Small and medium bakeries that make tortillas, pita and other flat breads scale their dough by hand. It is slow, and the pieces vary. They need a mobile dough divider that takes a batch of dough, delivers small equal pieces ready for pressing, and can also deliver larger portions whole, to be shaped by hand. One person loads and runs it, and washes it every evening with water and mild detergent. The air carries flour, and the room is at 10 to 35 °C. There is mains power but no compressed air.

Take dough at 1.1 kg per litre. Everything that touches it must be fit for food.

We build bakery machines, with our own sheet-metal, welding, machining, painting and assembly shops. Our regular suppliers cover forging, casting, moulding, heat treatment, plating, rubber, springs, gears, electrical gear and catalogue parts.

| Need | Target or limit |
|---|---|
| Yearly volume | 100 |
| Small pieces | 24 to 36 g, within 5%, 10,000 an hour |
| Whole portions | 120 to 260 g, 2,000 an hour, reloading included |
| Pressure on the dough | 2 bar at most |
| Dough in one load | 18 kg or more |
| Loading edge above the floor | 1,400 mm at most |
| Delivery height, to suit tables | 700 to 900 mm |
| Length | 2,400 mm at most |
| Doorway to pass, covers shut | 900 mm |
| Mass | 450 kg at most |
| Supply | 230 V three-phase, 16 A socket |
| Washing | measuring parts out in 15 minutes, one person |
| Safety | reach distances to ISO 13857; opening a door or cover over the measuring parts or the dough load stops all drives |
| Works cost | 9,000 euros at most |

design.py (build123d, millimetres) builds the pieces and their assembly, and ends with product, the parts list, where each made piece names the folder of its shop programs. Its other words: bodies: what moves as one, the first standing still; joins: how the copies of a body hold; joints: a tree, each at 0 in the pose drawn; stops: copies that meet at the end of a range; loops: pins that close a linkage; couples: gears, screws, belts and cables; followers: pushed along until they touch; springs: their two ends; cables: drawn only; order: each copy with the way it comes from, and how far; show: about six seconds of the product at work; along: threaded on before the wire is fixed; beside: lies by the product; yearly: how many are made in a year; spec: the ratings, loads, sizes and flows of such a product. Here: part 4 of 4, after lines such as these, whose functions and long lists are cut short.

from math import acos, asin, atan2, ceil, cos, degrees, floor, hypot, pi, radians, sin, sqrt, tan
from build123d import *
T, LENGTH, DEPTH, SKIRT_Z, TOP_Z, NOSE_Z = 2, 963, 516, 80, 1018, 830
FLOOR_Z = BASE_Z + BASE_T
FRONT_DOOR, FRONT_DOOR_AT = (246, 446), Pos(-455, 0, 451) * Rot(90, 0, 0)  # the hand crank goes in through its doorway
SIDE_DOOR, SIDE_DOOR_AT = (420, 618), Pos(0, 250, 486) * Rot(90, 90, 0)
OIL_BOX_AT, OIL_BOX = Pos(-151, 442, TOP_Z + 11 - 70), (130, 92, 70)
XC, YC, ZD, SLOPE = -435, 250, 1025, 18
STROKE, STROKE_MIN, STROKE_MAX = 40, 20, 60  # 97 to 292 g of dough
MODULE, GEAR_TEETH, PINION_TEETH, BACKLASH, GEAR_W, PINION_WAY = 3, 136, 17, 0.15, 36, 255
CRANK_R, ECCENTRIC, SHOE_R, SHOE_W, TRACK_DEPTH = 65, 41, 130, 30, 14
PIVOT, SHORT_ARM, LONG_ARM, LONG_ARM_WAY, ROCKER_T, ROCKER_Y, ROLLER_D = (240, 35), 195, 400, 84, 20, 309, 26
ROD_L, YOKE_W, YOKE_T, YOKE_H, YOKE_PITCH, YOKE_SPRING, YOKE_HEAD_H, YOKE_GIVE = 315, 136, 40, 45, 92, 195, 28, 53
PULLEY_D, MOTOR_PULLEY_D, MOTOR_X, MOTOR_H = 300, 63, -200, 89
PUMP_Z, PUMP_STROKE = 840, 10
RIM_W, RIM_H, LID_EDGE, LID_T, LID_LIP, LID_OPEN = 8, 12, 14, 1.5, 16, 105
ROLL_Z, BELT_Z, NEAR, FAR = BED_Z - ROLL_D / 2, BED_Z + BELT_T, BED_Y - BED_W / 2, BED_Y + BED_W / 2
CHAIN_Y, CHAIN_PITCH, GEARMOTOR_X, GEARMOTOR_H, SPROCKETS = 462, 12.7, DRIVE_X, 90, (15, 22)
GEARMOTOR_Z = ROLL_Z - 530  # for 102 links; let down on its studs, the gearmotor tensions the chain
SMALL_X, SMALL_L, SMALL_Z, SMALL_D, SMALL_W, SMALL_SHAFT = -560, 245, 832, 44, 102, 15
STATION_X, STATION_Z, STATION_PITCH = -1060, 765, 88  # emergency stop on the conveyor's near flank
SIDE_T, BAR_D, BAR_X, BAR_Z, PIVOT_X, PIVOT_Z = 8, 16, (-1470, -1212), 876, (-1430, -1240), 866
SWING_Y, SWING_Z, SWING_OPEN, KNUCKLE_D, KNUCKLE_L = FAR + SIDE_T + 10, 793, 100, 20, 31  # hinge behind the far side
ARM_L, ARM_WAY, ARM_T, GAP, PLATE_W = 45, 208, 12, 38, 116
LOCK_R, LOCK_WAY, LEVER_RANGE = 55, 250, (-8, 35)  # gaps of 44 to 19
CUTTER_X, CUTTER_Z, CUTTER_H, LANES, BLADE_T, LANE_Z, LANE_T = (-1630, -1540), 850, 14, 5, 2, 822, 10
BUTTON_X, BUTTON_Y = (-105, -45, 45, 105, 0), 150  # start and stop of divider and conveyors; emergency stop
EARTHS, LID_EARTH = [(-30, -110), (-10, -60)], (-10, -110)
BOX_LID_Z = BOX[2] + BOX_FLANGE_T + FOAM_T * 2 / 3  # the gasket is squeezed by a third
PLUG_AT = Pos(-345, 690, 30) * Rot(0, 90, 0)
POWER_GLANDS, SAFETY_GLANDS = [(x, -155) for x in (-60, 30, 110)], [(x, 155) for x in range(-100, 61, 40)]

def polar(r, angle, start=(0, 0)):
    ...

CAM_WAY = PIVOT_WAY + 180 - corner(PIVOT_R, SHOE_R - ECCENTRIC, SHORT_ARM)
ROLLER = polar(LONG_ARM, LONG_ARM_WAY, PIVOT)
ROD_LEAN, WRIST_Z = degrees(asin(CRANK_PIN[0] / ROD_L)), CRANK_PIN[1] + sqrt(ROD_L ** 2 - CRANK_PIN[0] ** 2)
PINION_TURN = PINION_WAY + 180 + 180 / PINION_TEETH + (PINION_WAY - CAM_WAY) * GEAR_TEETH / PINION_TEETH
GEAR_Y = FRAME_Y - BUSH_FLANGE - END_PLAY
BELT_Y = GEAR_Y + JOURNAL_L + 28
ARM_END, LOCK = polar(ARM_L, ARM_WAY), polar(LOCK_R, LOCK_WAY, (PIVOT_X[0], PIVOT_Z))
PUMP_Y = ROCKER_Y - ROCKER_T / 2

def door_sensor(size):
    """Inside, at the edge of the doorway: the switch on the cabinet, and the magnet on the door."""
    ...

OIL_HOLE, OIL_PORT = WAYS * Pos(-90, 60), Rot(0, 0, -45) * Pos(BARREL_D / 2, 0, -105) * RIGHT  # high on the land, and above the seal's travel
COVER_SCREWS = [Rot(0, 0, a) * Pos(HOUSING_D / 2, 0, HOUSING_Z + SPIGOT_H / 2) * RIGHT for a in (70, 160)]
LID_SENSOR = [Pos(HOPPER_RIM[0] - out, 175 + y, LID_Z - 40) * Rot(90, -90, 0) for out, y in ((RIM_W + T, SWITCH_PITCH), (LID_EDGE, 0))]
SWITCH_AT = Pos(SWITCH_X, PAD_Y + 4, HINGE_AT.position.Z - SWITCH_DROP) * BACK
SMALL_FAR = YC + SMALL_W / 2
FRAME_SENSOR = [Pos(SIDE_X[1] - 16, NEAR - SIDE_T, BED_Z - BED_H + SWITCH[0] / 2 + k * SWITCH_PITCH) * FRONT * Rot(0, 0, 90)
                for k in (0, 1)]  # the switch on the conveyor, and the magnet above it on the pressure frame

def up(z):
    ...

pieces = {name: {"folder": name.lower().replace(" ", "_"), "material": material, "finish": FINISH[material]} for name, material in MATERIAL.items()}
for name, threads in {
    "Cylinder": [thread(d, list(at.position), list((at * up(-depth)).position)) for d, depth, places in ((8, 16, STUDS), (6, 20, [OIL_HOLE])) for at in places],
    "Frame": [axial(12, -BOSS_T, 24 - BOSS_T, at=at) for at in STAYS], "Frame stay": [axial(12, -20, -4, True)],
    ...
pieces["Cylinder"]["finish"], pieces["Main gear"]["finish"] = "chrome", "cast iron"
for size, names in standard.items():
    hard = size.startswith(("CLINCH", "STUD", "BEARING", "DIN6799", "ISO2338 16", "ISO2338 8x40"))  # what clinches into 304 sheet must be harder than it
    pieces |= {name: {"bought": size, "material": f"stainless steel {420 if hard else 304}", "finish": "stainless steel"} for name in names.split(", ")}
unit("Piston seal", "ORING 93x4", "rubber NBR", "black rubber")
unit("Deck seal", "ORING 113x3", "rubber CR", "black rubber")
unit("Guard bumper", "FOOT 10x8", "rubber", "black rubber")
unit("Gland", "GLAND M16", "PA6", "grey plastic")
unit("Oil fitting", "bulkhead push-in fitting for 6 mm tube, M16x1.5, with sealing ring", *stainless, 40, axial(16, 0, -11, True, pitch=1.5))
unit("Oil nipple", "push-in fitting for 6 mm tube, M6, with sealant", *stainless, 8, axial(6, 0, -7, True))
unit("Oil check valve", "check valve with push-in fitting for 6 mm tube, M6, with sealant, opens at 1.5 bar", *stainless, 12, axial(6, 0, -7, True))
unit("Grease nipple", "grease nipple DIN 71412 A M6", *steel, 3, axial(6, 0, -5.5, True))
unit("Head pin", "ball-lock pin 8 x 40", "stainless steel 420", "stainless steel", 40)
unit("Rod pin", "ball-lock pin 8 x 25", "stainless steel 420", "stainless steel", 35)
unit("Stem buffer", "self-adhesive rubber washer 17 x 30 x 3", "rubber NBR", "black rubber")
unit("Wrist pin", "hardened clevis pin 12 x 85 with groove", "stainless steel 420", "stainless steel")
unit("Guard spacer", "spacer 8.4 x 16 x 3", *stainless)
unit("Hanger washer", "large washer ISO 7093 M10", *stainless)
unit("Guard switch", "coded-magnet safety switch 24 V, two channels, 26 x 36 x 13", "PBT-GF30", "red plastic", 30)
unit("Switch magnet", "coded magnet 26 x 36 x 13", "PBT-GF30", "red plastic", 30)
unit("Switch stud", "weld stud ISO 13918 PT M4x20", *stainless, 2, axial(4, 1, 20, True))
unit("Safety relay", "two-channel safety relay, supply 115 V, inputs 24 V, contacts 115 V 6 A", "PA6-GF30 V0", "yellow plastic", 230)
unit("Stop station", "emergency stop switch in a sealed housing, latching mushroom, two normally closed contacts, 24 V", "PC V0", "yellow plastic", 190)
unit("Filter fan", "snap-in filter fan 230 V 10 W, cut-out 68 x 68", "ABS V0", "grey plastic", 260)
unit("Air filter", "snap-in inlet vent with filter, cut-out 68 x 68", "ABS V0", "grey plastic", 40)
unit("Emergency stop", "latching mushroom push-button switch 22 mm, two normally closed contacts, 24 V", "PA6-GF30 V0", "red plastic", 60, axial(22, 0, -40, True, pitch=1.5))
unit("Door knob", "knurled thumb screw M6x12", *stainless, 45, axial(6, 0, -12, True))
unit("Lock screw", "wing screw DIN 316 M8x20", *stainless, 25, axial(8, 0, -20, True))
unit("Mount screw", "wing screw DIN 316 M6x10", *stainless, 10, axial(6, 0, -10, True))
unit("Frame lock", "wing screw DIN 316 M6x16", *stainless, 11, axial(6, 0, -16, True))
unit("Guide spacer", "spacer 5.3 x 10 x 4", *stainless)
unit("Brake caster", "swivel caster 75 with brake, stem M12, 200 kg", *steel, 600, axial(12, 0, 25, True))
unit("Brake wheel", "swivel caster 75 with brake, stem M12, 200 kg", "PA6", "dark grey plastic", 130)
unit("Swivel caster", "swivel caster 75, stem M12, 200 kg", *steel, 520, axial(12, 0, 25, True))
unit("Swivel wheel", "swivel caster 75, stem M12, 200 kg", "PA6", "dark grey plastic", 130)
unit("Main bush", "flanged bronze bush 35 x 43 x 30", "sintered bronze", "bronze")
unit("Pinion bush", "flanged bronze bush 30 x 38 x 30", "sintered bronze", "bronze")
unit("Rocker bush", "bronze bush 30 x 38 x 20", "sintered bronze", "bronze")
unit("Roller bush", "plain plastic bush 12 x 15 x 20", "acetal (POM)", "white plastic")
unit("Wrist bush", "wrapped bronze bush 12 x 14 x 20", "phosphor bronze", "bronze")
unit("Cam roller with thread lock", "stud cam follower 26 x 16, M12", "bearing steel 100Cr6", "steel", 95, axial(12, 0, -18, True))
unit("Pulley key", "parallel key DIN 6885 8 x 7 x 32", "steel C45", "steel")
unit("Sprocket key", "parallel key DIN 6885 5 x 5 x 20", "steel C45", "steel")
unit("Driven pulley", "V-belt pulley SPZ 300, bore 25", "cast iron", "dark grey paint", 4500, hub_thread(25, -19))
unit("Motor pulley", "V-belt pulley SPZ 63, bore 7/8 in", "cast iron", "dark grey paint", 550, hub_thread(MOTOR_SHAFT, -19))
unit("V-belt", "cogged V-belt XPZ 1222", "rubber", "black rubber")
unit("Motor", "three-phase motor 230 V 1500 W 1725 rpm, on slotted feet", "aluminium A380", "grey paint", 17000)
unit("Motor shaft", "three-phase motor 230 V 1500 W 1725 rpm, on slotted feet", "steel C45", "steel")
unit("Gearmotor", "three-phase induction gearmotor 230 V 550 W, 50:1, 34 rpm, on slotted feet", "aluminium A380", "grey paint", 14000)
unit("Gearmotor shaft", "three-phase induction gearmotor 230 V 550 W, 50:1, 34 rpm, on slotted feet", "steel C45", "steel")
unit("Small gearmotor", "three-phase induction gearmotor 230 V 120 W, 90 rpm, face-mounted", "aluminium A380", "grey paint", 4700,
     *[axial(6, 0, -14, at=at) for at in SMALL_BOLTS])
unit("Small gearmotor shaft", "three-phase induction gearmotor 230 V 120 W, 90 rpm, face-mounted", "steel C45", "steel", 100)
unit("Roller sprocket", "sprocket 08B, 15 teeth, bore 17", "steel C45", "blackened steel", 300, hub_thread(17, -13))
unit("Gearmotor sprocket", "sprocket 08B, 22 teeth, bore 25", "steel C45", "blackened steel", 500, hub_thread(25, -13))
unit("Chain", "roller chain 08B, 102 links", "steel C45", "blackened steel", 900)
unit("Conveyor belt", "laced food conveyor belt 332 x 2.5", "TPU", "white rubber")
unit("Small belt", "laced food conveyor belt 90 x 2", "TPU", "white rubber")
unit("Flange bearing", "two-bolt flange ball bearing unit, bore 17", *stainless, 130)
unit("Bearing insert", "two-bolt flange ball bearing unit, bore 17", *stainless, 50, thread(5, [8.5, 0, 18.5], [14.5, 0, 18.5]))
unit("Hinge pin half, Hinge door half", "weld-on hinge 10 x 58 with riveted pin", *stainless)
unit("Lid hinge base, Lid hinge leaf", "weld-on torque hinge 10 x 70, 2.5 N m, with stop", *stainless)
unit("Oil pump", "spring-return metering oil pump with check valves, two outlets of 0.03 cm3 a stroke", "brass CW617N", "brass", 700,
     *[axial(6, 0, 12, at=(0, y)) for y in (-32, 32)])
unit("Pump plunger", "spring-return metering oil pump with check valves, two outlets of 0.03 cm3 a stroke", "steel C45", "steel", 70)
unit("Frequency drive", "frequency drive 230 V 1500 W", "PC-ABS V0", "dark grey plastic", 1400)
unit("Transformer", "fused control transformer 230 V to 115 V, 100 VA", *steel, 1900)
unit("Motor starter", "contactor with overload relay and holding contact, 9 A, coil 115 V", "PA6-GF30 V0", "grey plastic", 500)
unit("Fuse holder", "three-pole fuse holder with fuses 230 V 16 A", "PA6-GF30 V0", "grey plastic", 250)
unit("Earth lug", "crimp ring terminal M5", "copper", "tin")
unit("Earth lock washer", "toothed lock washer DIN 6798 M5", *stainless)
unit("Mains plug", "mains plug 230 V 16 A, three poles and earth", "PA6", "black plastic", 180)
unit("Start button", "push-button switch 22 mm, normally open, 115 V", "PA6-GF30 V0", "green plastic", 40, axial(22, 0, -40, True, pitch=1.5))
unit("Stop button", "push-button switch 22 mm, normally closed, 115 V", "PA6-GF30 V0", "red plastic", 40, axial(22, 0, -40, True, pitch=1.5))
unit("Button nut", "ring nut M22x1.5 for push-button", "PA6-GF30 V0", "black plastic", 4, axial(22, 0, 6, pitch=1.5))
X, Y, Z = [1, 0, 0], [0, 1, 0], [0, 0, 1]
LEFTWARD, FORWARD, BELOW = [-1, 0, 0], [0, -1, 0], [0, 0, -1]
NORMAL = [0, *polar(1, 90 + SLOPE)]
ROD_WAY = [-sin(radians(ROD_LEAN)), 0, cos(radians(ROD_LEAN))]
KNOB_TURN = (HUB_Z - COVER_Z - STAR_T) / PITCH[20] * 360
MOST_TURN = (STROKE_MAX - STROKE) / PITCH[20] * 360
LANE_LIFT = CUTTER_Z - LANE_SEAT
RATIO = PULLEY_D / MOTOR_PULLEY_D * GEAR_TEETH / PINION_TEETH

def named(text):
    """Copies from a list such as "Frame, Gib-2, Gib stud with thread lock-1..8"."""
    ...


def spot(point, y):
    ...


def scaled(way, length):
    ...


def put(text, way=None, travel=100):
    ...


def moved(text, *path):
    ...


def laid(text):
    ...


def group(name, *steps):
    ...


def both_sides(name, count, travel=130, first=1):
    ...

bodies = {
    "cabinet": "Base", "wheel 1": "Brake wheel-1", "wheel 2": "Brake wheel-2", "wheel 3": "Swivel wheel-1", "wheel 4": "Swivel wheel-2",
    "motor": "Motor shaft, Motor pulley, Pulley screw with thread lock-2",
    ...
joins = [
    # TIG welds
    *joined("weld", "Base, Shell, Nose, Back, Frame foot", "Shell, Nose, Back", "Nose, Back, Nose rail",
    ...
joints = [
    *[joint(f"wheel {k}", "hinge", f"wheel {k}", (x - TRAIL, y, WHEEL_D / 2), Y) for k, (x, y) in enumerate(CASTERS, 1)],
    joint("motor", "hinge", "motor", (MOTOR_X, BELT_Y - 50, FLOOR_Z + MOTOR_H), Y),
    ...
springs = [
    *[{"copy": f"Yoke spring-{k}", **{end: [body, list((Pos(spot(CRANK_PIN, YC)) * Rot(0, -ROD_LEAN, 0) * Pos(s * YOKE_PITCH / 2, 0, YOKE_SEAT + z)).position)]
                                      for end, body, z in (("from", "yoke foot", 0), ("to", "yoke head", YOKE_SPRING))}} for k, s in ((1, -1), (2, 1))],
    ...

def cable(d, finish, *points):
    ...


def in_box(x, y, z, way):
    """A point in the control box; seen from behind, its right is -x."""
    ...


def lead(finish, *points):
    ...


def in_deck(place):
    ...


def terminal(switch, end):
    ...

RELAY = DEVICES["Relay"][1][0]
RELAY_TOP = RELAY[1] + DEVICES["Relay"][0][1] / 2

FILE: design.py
def sensor_cable(k, *points):
    """Four cores, from the safety relay out through a gland."""
    x, y = SAFETY_GLANDS[k]
    return cable(6, "grey plastic", in_box(RELAY[0], RELAY_TOP, 70 - 8 * k, Z), in_box(110, y, 70 - 8 * k, X), in_box(x, y, 15, FORWARD), in_box(x, y, -28, FORWARD), *points)


cables = [
    # Mains: three phases and earth, from the plug to the fuses and the earth lug
    cable(10, "black rubber", (PLUG_AT.position, LEFTWARD), in_box(-105, -230, 50, Z), in_box(-105, -140, 50, Z)),
    cable(3, "green plastic", (PLUG_AT.position, LEFTWARD), in_box(-105, -230, 50, Z), in_box(-105, -175, 50, Z), in_box(EARTHS[0][0], EARTHS[0][1] - 16, 4.6, Z)),
    lead("green plastic", (EARTHS[1][0], EARTHS[1][1] - 16, 4.6, BELOW), (-30, -90, 70, Y), (LID_EARTH[0], LID_EARTH[1] + 16, BOX_LID_Z - 2.6, BELOW)),

    cable(4, "black plastic", in_box(-132, -100, 50, X), in_box(-148, 0, 50, Z), in_box(-148, 112, 50, Z)),
    *[lead("black plastic", (-78, -100, z, LEFTWARD), (-37, 0, z, Z), (-25, 130, z, LEFTWARD), (x, 110, z, BELOW)) for x, z in ((0, 20), (55, 30), (110, 40))],
    lead("black plastic", (0, 30, 70, BELOW), (-52.5, 0, 70, X)),
    cable(8, "black rubber", in_box(-62, -45, 85, BELOW), in_box(-60, -155, 20, FORWARD), in_box(-60, -155, -28, FORWARD), in_box(-160, -230, -22, X),
          ((MOTOR_X, BELT_Y - 140, FLOOR_Z + MOTOR_H + 105), FORWARD)),
    cable(8, "black rubber", in_box(55, 30, 40, BELOW), in_box(10, -80, 50, BELOW), in_box(30, -155, 20, FORWARD), in_box(30, -155, -28, FORWARD),
          in_box(80, 60, -28, Z),
          ((SMALL_X, SMALL_FAR + 175, SMALL_Z - 45), Z)),
    cable(8, "black rubber", in_box(110, 30, 40, BELOW), in_box(135, -80, 50, BELOW), in_box(110, -155, 20, FORWARD), in_box(110, -155, -28, FORWARD),
          in_box(230, -230, -22, LEFTWARD),
          ((GEARMOTOR_X + 40, CHAIN_Y - 185, GEARMOTOR_Z + 90), LEFTWARD)),
    # 24 V, two channels, in series at the safety relay: front door, side door, hopper lid, guard, and both emergency stops;
    # the pressure frame's switch is wired through the conveyor's stop
    sensor_cable(0, ((-60, 470, 760), X), ((-30, 400, 760), FORWARD), ((-30, 80, 760), FORWARD), ((-200, 20, 740), LEFTWARD),
                 (terminal(FRONT_DOOR_AT * door_sensor(FRONT_DOOR)[0], -1), BELOW)),
    sensor_cable(1, ((-60, 485, 745), X), (terminal(SIDE_DOOR_AT * door_sensor(SIDE_DOOR)[0], -1), BELOW)),
    sensor_cable(2, ((-475, 470, 830), Z), ((-560, 490, 890), LEFTWARD), ((-630, 470, 1000), Z), (terminal(Pos(XC, YC, ZD) * LID_SENSOR[0], -1), Z)),
    sensor_cable(3, ((-485, 455, 830), Z), ((-560, 450, 890), LEFTWARD), ((-690, 400, 900), LEFTWARD),
                 (terminal(Pos(XC, YC, ZD) * SWITCH_AT, 1), Z)),
    sensor_cable(4, ((-495, 465, 830), Z), ((-560, 470, 890), LEFTWARD), ((-680, 470, NOSE_Z + 8), LEFTWARD), ((-950, 470, NOSE_Z + 8), LEFTWARD),
                 ((-990, 465, 775), BELOW), ((-990, 400, 705), FORWARD), ((-990, 55, 705), FORWARD), ((-990, 3, 740), Z),
                 ((STATION_X + 34, NEAR - 45, STATION_Z), LEFTWARD)),
    cable(6, "grey plastic", ((STATION_X - 34, NEAR - 45, STATION_Z), LEFTWARD), (terminal(FRAME_SENSOR[0], -1), LEFTWARD)),
    *[lead("blue plastic", (RELAY[0], RELAY_TOP, 80 + k, Z), (75, 178, 84 + k, X), (11, BUTTON_Y, 104 + k, X)) for k in (0, 6)],
    # 115 V: transformer, safety relay, stop button, start button or holding contact, coils, and back
    lead("black plastic", (-78, -125, 62, LEFTWARD), (27.5, -100, 70, LEFTWARD)),
    *[lead(finish, (112.5, -60, z, LEFTWARD), (RELAY[0], 2 * RELAY[1] - RELAY_TOP, z, Z)) for finish, z in (("red plastic", 72), ("white plastic", 62))],
    *[wire for start, stop, coil in ((*BUTTON_X[:2], 0), (*BUTTON_X[2:4], 55)) for wire in (
        lead("red plastic", (RELAY[0], RELAY_TOP, 100, Z), (125, 124, 112, X), (stop, BUTTON_Y - 11, 115, Z)),
        lead("red plastic", (stop, BUTTON_Y, BOX_LID_Z - 38, FORWARD), (coil + 14, 110, 58, BELOW)),
        lead("red plastic", (stop - 11, BUTTON_Y, 105, X), (start + 11, BUTTON_Y, 105, X)),
        lead("red plastic", (start, BUTTON_Y, BOX_LID_Z - 38, FORWARD), (coil - 25, 140, 72, LEFTWARD), (coil, 110, 72, BELOW)))],
    lead("red plastic", (77.5, 100, 72, LEFTWARD), (87.5, 100, 72, LEFTWARD)),
    *[lead("white plastic", (x + 12, 30, 20, BELOW), (40 + x / 2, -42.5, 20, BELOW)) for x in (0, 55, 110)],
    cable(6, "clear", (OIL_BOX_AT.position - Vector(0, 0, 14), BELOW), ((-60, ROCKER_Y + 12, PUMP_Z), FORWARD)),
    cable(6, "clear", ((-60, PUMP_Y, PUMP_Z + 22), Z), ((-120, 190, 930), LEFTWARD), ((-440, 168, 950), LEFTWARD), ((-520, 250, 950), Y),
          (in_deck(OIL_HOLE * up(-36.4)), NORMAL)),
    cable(6, "clear", ((-80, PUMP_Y, PUMP_Z + 22), Z), ((-140, 200, 915), LEFTWARD), ((-330, 168, 920), LEFTWARD), (in_deck(OIL_PORT * up(24)), [-1, 1, 0])),
]

order = [
    put("Base"), put("Frame foot", Z), moved("Shell", [60, -60, 0], [0, 0, 1100]), put("Back", Y), put("Nose", LEFTWARD, 420), put("Nose rail", Z, 150),
    moved("Drive shield", [0, 20, 0], [0, 0, 400]),
    moved("Switch stud-1..2", [0, 200, 0], [0, 0, 600]), moved("Switch stud-5..6", [-40, 0, 0], [0, 0, 500]),
    moved("Clinch nut-1", [0, 200, 0], [0, 0, 500]), moved("Clinch nut-2", [-10, 0, 0], [0, 0, 400]),
    moved("Clinch nut-3..6, Device nut-1..16", [0, -10, 0], [0, 0, 600]),
    moved("Guard switch-2", [0, 200, 0], [0, 0, 600]), moved("Switch locknut-1..2", [0, 200, 0], [0, 0, 600]),
    moved("Guard switch-3", [-40, 0, 0], [0, 0, 500]), moved("Switch locknut-5..6", [-40, 0, 0], [0, 0, 500]),
    *[step for k, kind in enumerate(["Brake"] * 2 + ["Swivel"] * 2) for step in [put(f"{kind} caster-{k % 2 + 1}, {kind} wheel-{k % 2 + 1}", BELOW, 40)]],
    moved("Caster nut-1..4", [0, 0, 30], [-100, 0, 0], [0, 0, 950]),
    group("motor", put("Motor, Motor shaft"), put("Motor pulley", Y), put("Pulley screw with thread lock-2", BELOW)),
    group("gearmotor", put("Gearmotor, Gearmotor shaft"), put("Gearmotor sprocket", Y), put("Sprocket screw with thread lock-2", BELOW)),
    put("Jack stud with thread lock-1..4", Z, 950), put("Jack nut-1..4", Z, 950), put("Motor washer-5..8", Z, 950), put("@motor", Z, 950),
    moved("@gearmotor", [0, 0, 32], [-35, 0, 0], [0, 0, 950]),
    *[moved(f"{name}-{k}..{k + 1}", [0, 0, 22], [side * 28, 0, 0], [0, 0, 950])
      for name, first in (("Motor washer", 1), ("Motor bolt", 1), ("Motor washer", 9), ("Jack nut", 5)) for k, side in ((first, -1), (first + 2, 1))],
    group("pan track", put("Pan track"), put("Clinch nut-7..8", LEFTWARD)), put("@pan track", Z, 250),
    put("Cabinet screw with thread lock-3..4", X), group("oil pan", put("Oil pan"), put("Oil pan end-1..2", Z)), put("@oil pan", Z, 250),
    group("hopper lid", put("Hopper lid"), put("Lid lip", BELOW), put("Switch stud-11..12", LEFTWARD)),
    group("hopper", put("Hopper"), put("Hopper floor", BELOW), put("Hopper rim", Z), put("Hopper throat", FORWARD), put("Hopper flange", FORWARD),
          put("Switch plate", LEFTWARD), put("Switch stud-9..10", LEFTWARD), *[put(f"Lid hinge base-{k}, Lid hinge leaf-{k}", Y) for k in (1, 2)], put("@hopper lid", Z),
          put("Guard switch-4, Switch magnet-4", LEFTWARD), put("Switch locknut-9..12", LEFTWARD)),
    group("gear", put("Main gear"), put("Main shaft", Y), put("Crank pin", FORWARD)),
    group("rocker", put("Rocker"), put("Rocker bush, Shoe pin", Y), put("Cam roller with thread lock", FORWARD)),
    group("yoke", put("Yoke head"), put("Yoke bar-1..2", scaled(ROD_WAY, -1)), put("Yoke spring-1..2", scaled(ROD_WAY, -1), 280), put("Yoke foot", scaled(ROD_WAY, -1), 140),
          put("Grease nipple-1", scaled(ROD_WAY, -1)), put("Grease nipple-2..3", FORWARD), put("Yoke nut-1..2", scaled(ROD_WAY, -1)), put("Inner rod", ROD_WAY, 130),
          put("Head pin", FORWARD), group("rod", put("Piston rod"), put("Wrist bush", FORWARD)), put("@rod", ROD_WAY, 120), put("Rod pin", FORWARD),
          put("Piston", Z), put("Wrist pin", Y), put("Wrist clip", X, 30), put("Piston seal", Z, 160)),
    group("drive", put("Frame"), put("Main bush-1, Pinion bush-1, Rocker pin", FORWARD), put("Main bush-2, Pinion bush-2, Frame stay-1..2", Y),
          put("Pinion shaft", FORWARD, 150), put("Cranking pin", [cos(radians(PINION_TURN)), 0, sin(radians(PINION_TURN))], 50),
          put("Pulley key", [cos(radians(PINION_TURN)), 0, sin(radians(PINION_TURN))], 20), put("Driven pulley", Y),
          put("Pulley screw with thread lock-1", [sin(radians(PINION_TURN)), 0, -cos(radians(PINION_TURN))], 30),
          put("@gear", FORWARD, 150), put("End washer-1", Y), put("End bolt with thread lock-1", Y), put("Cam shoe", FORWARD), put("Grease nipple-4", FORWARD),
          put("@rocker", FORWARD), put("@yoke", FORWARD, 150),
          put("End washer-2..3", FORWARD), put("End bolt with thread lock-2..3", FORWARD), put("Cylinder", Z, 260), put("Cylinder bolt-1..4", Y),
          put("Deck seal", NORMAL), put("Scraper ring", NORMAL), put("Oil nipple", scaled(NORMAL, -1), 30), put("Oil check valve", [1, -1, 0], 30),
          put("Hopper gasket", Y), put("@hopper", Y), moved("Hopper bolt-1..2", [0, 22, 0], [-250, 0, 0]), moved("Hopper bolt-3..4", [0, 22, 0], [250, 0, 0])),
    group("small roller", put("Small drive roller"), put("Roller bush", FORWARD), put("Stub axle", FORWARD)),
    group("small conveyor", put("Small frame"), put("@small roller", X), put("Axle screw with thread lock-3", FORWARD), put("Small gearmotor, Small gearmotor shaft", Y),
          put("Gearmotor screw with thread lock-1..4", FORWARD), put("Roller screw with thread lock", X),
          group("small idler", put("Small idler"), put("Small axle", Y, 110)), put("@small idler", LEFTWARD), *both_sides("Axle screw with thread lock", 2),
          laid("Small belt")),
    put("@drive", Z, 1000), moved("Foot bolt with thread lock-1..4", [0, -200, 0], [0, 0, 200], [800, 0, 0]), put("Stay bolt with thread lock-1..2", Y),
    laid("V-belt"), put("Hopper rest", Y, 60), put("Cabinet screw with thread lock-7..8", Y, 30),
    moved("@small conveyor", [-240, 0, 0], [0, 0, 400]), moved("Conveyor spacer-1..2", [0, 0, -30], [-150, 0, 0]), put("Spacer bolt-1..2", FORWARD),
    group("idler", put("Idler roller"), put("Idler axle", Y, 400), put("Bearing inner ring-1, Bearing outer ring-1", FORWARD),
          put("Bearing inner ring-2, Bearing outer ring-2", Y),
          *both_sides("Roller holder", 2), put("Holder screw-1..2", LEFTWARD), put("Tension rod-1..2", X), put("Tension nut-1..2", X)),
    group("conveyor", put("Conveyor frame"), moved("Bed nut-1, Bed nut-3, Bed nut-7, Station nut-1..2, Rest stud", [0, 15, 0], [0, 0, -80]),
          moved("Bed nut-2, Bed nut-4..6", [0, -10, 0], [0, 0, -80]), put("Belt guide nut-1..4", BELOW),
          *both_sides("Holder sleeve", 2), put("Hinge lug-1..2", Y), put("Switch pad-1", FORWARD), put("Switch stud-13..14", FORWARD), put("Belt scraper, Pan support-1..2", BELOW), put("Drive roller", Z),
          put("Flange bearing-1, Bearing insert-1", FORWARD), put("Flange bearing-2, Bearing insert-2", Y), *both_sides("Bearing screw", 4), put("Insert screw-1..2", X),
          put("Sprocket key", X), put("Roller sprocket", Y), put("Sprocket screw with thread lock-1", BELOW), put("@idler", LEFTWARD, 160),
          put("Tension nut-3..4", X, 40), laid("Conveyor belt"),
          put("Guide spacer-1..4", Z), put("Belt guide-1..2", Z), put("Belt guide screw-1..4", Z), put("Settling plate", Z),
          put("Settling screw with thread lock-1..2", Y), put("Stop station", FORWARD), put("Station screw-1..2", FORWARD),
          put("Guard switch-5", FORWARD), put("Switch locknut-13..14", FORWARD)),
    moved("@conveyor", [-100, 0, 0], [0, 0, 400]), moved("Front spacer", [0, 0, -250], [310, 0, 0], [0, -200, 0]),
    moved("Rear spacer", [50, 0, 0], [0, 0, 600]),
    put("Hanger bar", FORWARD, 540), *both_sides("Hanger washer", 2), *both_sides("Hanger bolt with thread lock", 2), laid("Chain"),
    group("chain guard", put("Chain guard"), put("Rear guard", Z), moved("Clinch nut-9..10", [0, -10, 0], [0, 0, -80]),
          put("Switch stud-17..18", Y), put("Guard switch", Y), put("Switch locknut-17..18", Y)),
    moved("@chain guard", [0, 0, 110], [-250, 0, 0], [0, 0, 400]),
    put("Cabinet screw with thread lock-5..6", Y),
    moved("Oil pump, Pump plunger", [0, 60, 0], [0, 0, 250]), put("Pump screw with thread lock-1..2", X),
    group("oil box", put("Oil box"), put("Oil box end-1..2", Z)),
    group("top", put("Top"), put("@oil box", Z), put("Oil fitting", BELOW), put("Gland nut-10", Z)),
    moved("@top", [0, 0, 12], [44, 0, 0], [0, 0, 160], [30, 0, 0], [0, 0, 240]),
    put("Cabinet screw with thread lock-1..2", Y), put("Oil lid", Z),
    put("Guard stud with thread lock-1..2, Gib stud with thread lock-1..6", NORMAL), put("Gib spacer-1..2", NORMAL), put("Wear strip-1..2", NORMAL),
    put("Gib-1..2", NORMAL),
    moved("Front plate", scaled(NORMAL, 15), [0, 0, 250]), put("Gib nut-3..8", NORMAL),
    group("stem", put("Plunger stem"), put("Stem collar", Z), put("Pointer", LEFTWARD)),
    group("plunger", put("Guide housing"), put("Stem buffer", Z), put("@stem", Z, 260), put("Plunger spring", BELOW, 230), put("Plunger", BELOW), put("Plunger pin", X)),
    group("handle", put("Handle hub"), put("Handle arm", Z), put("Handle grip", Z)),
    group("slide", put("Slide"), put("Cup boss", Z), put("Liner pin", Z), put("Cup liner", Z, 140), put("@plunger", Z, 140), put("Cup screw-1..2", Z, 200),
          group("stop", put("Stop cover"), put("Adjusting screw", BELOW, 220)), put("@stop", Z),
          *[put(f"Cover screw-{k}", list(Plane(at).z_dir)) for k, at in enumerate(COVER_SCREWS, 1)], put("Star knob", Z), put("@handle", Z), put("Handle screw", FORWARD)),
    put("Cam arm", Z, 160), put("@slide", LEFTWARD, 700), put("Slide bolt-1..2", NORMAL),
    group("guard", put("Slide guard"), put("Guard bracket", FORWARD), put("Slot plate", scaled(NORMAL, -1), 30),
          *[put(f"Hinge pin half-{k}, Hinge door half-{k}", Y) for k in (1, 2)], put("Guard door", BELOW, 200), put("Guard bumper", BELOW),
          put("Switch pad-2", Y), put("Switch stud-19..20", Y), put("Switch magnet", Y), put("Switch locknut-19..20", Y)),
    put("Guard spacer-1..2", NORMAL), moved("@guard", scaled(NORMAL, 15), [0, 0, 300]), put("Gib nut-1..2", NORMAL),
    group("hinge side", put("Hinge side"), put("Hinge knuckle-1..2", Y)),
    group("pressure side", put("Pressure side"), put("Switch stud-15..16", FORWARD), put("Switch magnet-5", FORWARD), put("Switch locknut-15..16", FORWARD)),
    group("cutter", put("Cutter bar-1..2"), put("Blade-1..4", BELOW), put("Lane spring-1..10", BELOW), put("Lane nut-1..10", BELOW),
          put("Lane plate-1..5", BELOW), put("Lane screw-1..10", Z)),
    group("pressure frame", put("Pressure plate"), put("Pivot arm-1..4", Z), *both_sides("Arm pin", 4), put("Pivot bar-1..2", Y, 420), put("Hub screw-1..4", Z),
          put("Spacer bar-1..2", Z), *both_sides("Guide mount", 4, 160), put("Mount screw-1..4", Z), put("@pressure side", FORWARD), put("@hinge side", Y),
          *both_sides("Bar screw", 4), put("Collar-1, Gap lever", FORWARD), put("Collar-2..3", Y), put("Hub screw-5..8", Z), put("Lock screw", FORWARD),
          put("Dough guide-1..2", BELOW), put("@cutter", Z), *both_sides("Guide bolt", 8, 40)),
    put("@pressure frame", Z, 150), put("Frame pin-1", LEFTWARD), put("Frame pin-2", X, 60), put("Frame lock", FORWARD), put("Crumb pan", FORWARD, 420),
    group("front door", put("Front door"), put("Door hook-1..2, Switch stud-3..4", Y), put("Switch magnet-2", Y), put("Switch locknut-3..4", Y)),
    group("side door", put("Side door"), put("Door hook-3..4, Switch stud-7..8", LEFTWARD), put("Switch magnet-3", LEFTWARD), put("Switch locknut-7..8", LEFTWARD)),

    moved("@front door", [0, 0, 16], [0, -100, 0]), moved("@side door", [0, 0, 16], [400, 0, 0]), put("Door knob-1", FORWARD), put("Door knob-2", X),
    group("control flange", put("Control flange"), put("Lid nut-1..8", FORWARD)),
    group("control box", put("Control box"), put("Control box end-1..2", Y, 150), put("@control flange", Y),
          put("Gland-1", BELOW), put("Gland-2..9", FORWARD), moved("Gland nut-1", [0, 0, 20], [0, 120, 0]), put("Gland nut-2..9", Y, 150),
          put("Filter fan", X), put("Air filter", LEFTWARD)),
    put("@control box", Y), moved("Safety relay", [0, 2, 0], [40, 0, 0], [0, 150, 0]), put("Frequency drive, Transformer, Motor starter-1..3, Fuse holder", Y, 150),
    put("Earth lock washer-1..2", Y, 150), put("Earth lug-1..2", Y, 150), put("Device screw-1..14, Earth screw-1..2", Y, 150), put("Mains plug", Y, 300),
    group("crank", put("Hand crank"), put("Crank socket", LEFTWARD)), put("@crank", Y, 300),
    group("control lid", put("Control lid"), put("Earth stud", Y), *[put(name, FORWARD) for name in ("Earth lock washer-3", "Earth lug-3", "Earth nut")],
          put("Start button-1..2, Stop button-1..2, Emergency stop", Y), put("Button nut-1..5", FORWARD)),
    put("Control gasket", Y), put("@control lid", Y), put("Lid screw-1..8", Y),
]

def running(turn, **more):
    """Divider and conveyors, when the main gear has turned so far."""
    return {"motor": -turn * RATIO, "gearmotor": turn * 0.75, "small belt": turn * 2} | more


product = {
    "name": "Dough divider",
    "yearly": 100,
    "pieces": pieces,
    "bodies": {name: named(text) for name, text in bodies.items()},
    "joins": joins,
    "joints": joints,
    "stops": [
        {"joint": "plunger", "at": 0, "between": ["Stem collar-1", "Stem buffer-1"]},
        {"joint": "plunger", "at": STROKE_MAX, "between": ["Plunger stem-1", "Adjusting screw-1"]},
        {"joint": "weight", "at": MOST_TURN, "between": ["Adjusting screw-1", "Stop cover-1"]},
        {"joint": "weight", "at": -KNOB_TURN, "between": ["Star knob-1", "Stop cover-1"]},
        *[{"joint": f"lane {k}", "at": LANE_LIFT, "between": [f"Lane plate-{k}", "Cutter bar-2"]} for k in range(1, LANES + 1)],
        {"joint": "give", "at": 0, "between": ["Yoke nut-1", "Yoke foot-1"]},
        {"joint": "give", "at": YOKE_GIVE, "between": ["Yoke bar-1", "Yoke foot-1"]},
        {"joint": "guard door", "at": 0, "between": ["Guard door-1", "Slide guard-1"]},
        {"joint": "hopper lid", "at": 0, "between": ["Hopper lid-1", "Hopper rim-1"]},
        {"joint": "hopper lid", "at": LID_OPEN, "between": ["Hopper lid-1", "Lid hinge base-1"]},
        {"joint": "pressure frame", "at": 0, "between": ["Pressure side-1", "Rest stud-1"]},
        {"joint": "pressure frame", "at": SWING_OPEN, "between": ["Hinge side-1", "Hinge lug-1"]},
        *[{"joint": "gap", "at": end, "between": ["Gap lever-1", "Lock screw-1"]} for end in LEVER_RANGE],
    ],
    "loops": [
        {"between": ["shoe", "gear"], "at": spot(polar(ECCENTRIC, CAM_WAY), GEAR_Y - GEAR_W + 7), "axis": Y},
        {"between": ["slide", "rocker"], "type": "slot", "along": Z, "at": spot(ROLLER, ROCKER_Y - ROCKER_T - 12), "axis": Y},
        {"between": ["yoke head", "piston"], "at": spot((0, WRIST_Z), YC), "axis": Y},
        {"between": ["pressure plate", "second pivot"], "at": [PIVOT_X[1] + ARM_END[0], YC - PLATE_W / 2 + 1, PIVOT_Z + ARM_END[1]], "axis": Y},
    ],
    "couples": [
        {"follows": "pinion", "drive": "motor", "between": ["Driven pulley-1", "Motor pulley-1"], "belt": "V-belt-1"},
        {"follows": "gear", "drive": "pinion", "ratio": -PINION_TEETH / GEAR_TEETH, "between": ["Main gear-1", "Pinion shaft-1"]},
        {"follows": "drive roller", "drive": "gearmotor", "between": ["Roller sprocket-1", "Gearmotor sprocket-1"], "belt": "Chain-1"},
        {"follows": "idler", "drive": "drive roller", "between": ["Idler roller-1", "Drive roller-1"], "belt": "Conveyor belt-1"},
        {"follows": "small idler", "drive": "small belt", "between": ["Small idler-1", "Small drive roller-1"], "belt": "Small belt-1"},
    ],
    "followers": [{"joint": "give", "between": ["Yoke nut-1", "Yoke foot-1"], "toward": -1}, {"joint": "pump", "between": ["Pump plunger-1", "Rocker-1"], "toward": 1}],
    "springs": springs,
    "cables": cables,
    "order": order,
    "beside": ["Hand crank-1", "Crank socket-1"],
    "show": [
        {"move": running(30, plunger=STROKE), "seconds": 0.5, "steady": True},
        {"move": running(150), "seconds": 2, "steady": True},
        {"move": running(180, plunger=0), "seconds": 0.5, "steady": True},
        {"move": running(360), "seconds": 3, "steady": True},
    ],
    "spec": {
        "volts": 230, "watts": 2200, "size": [1807, None, None],
        "loads": [{"joint": "drive roller", "newton_metres": 15}],  # the belt slips at a pull of 500 N
    },
}
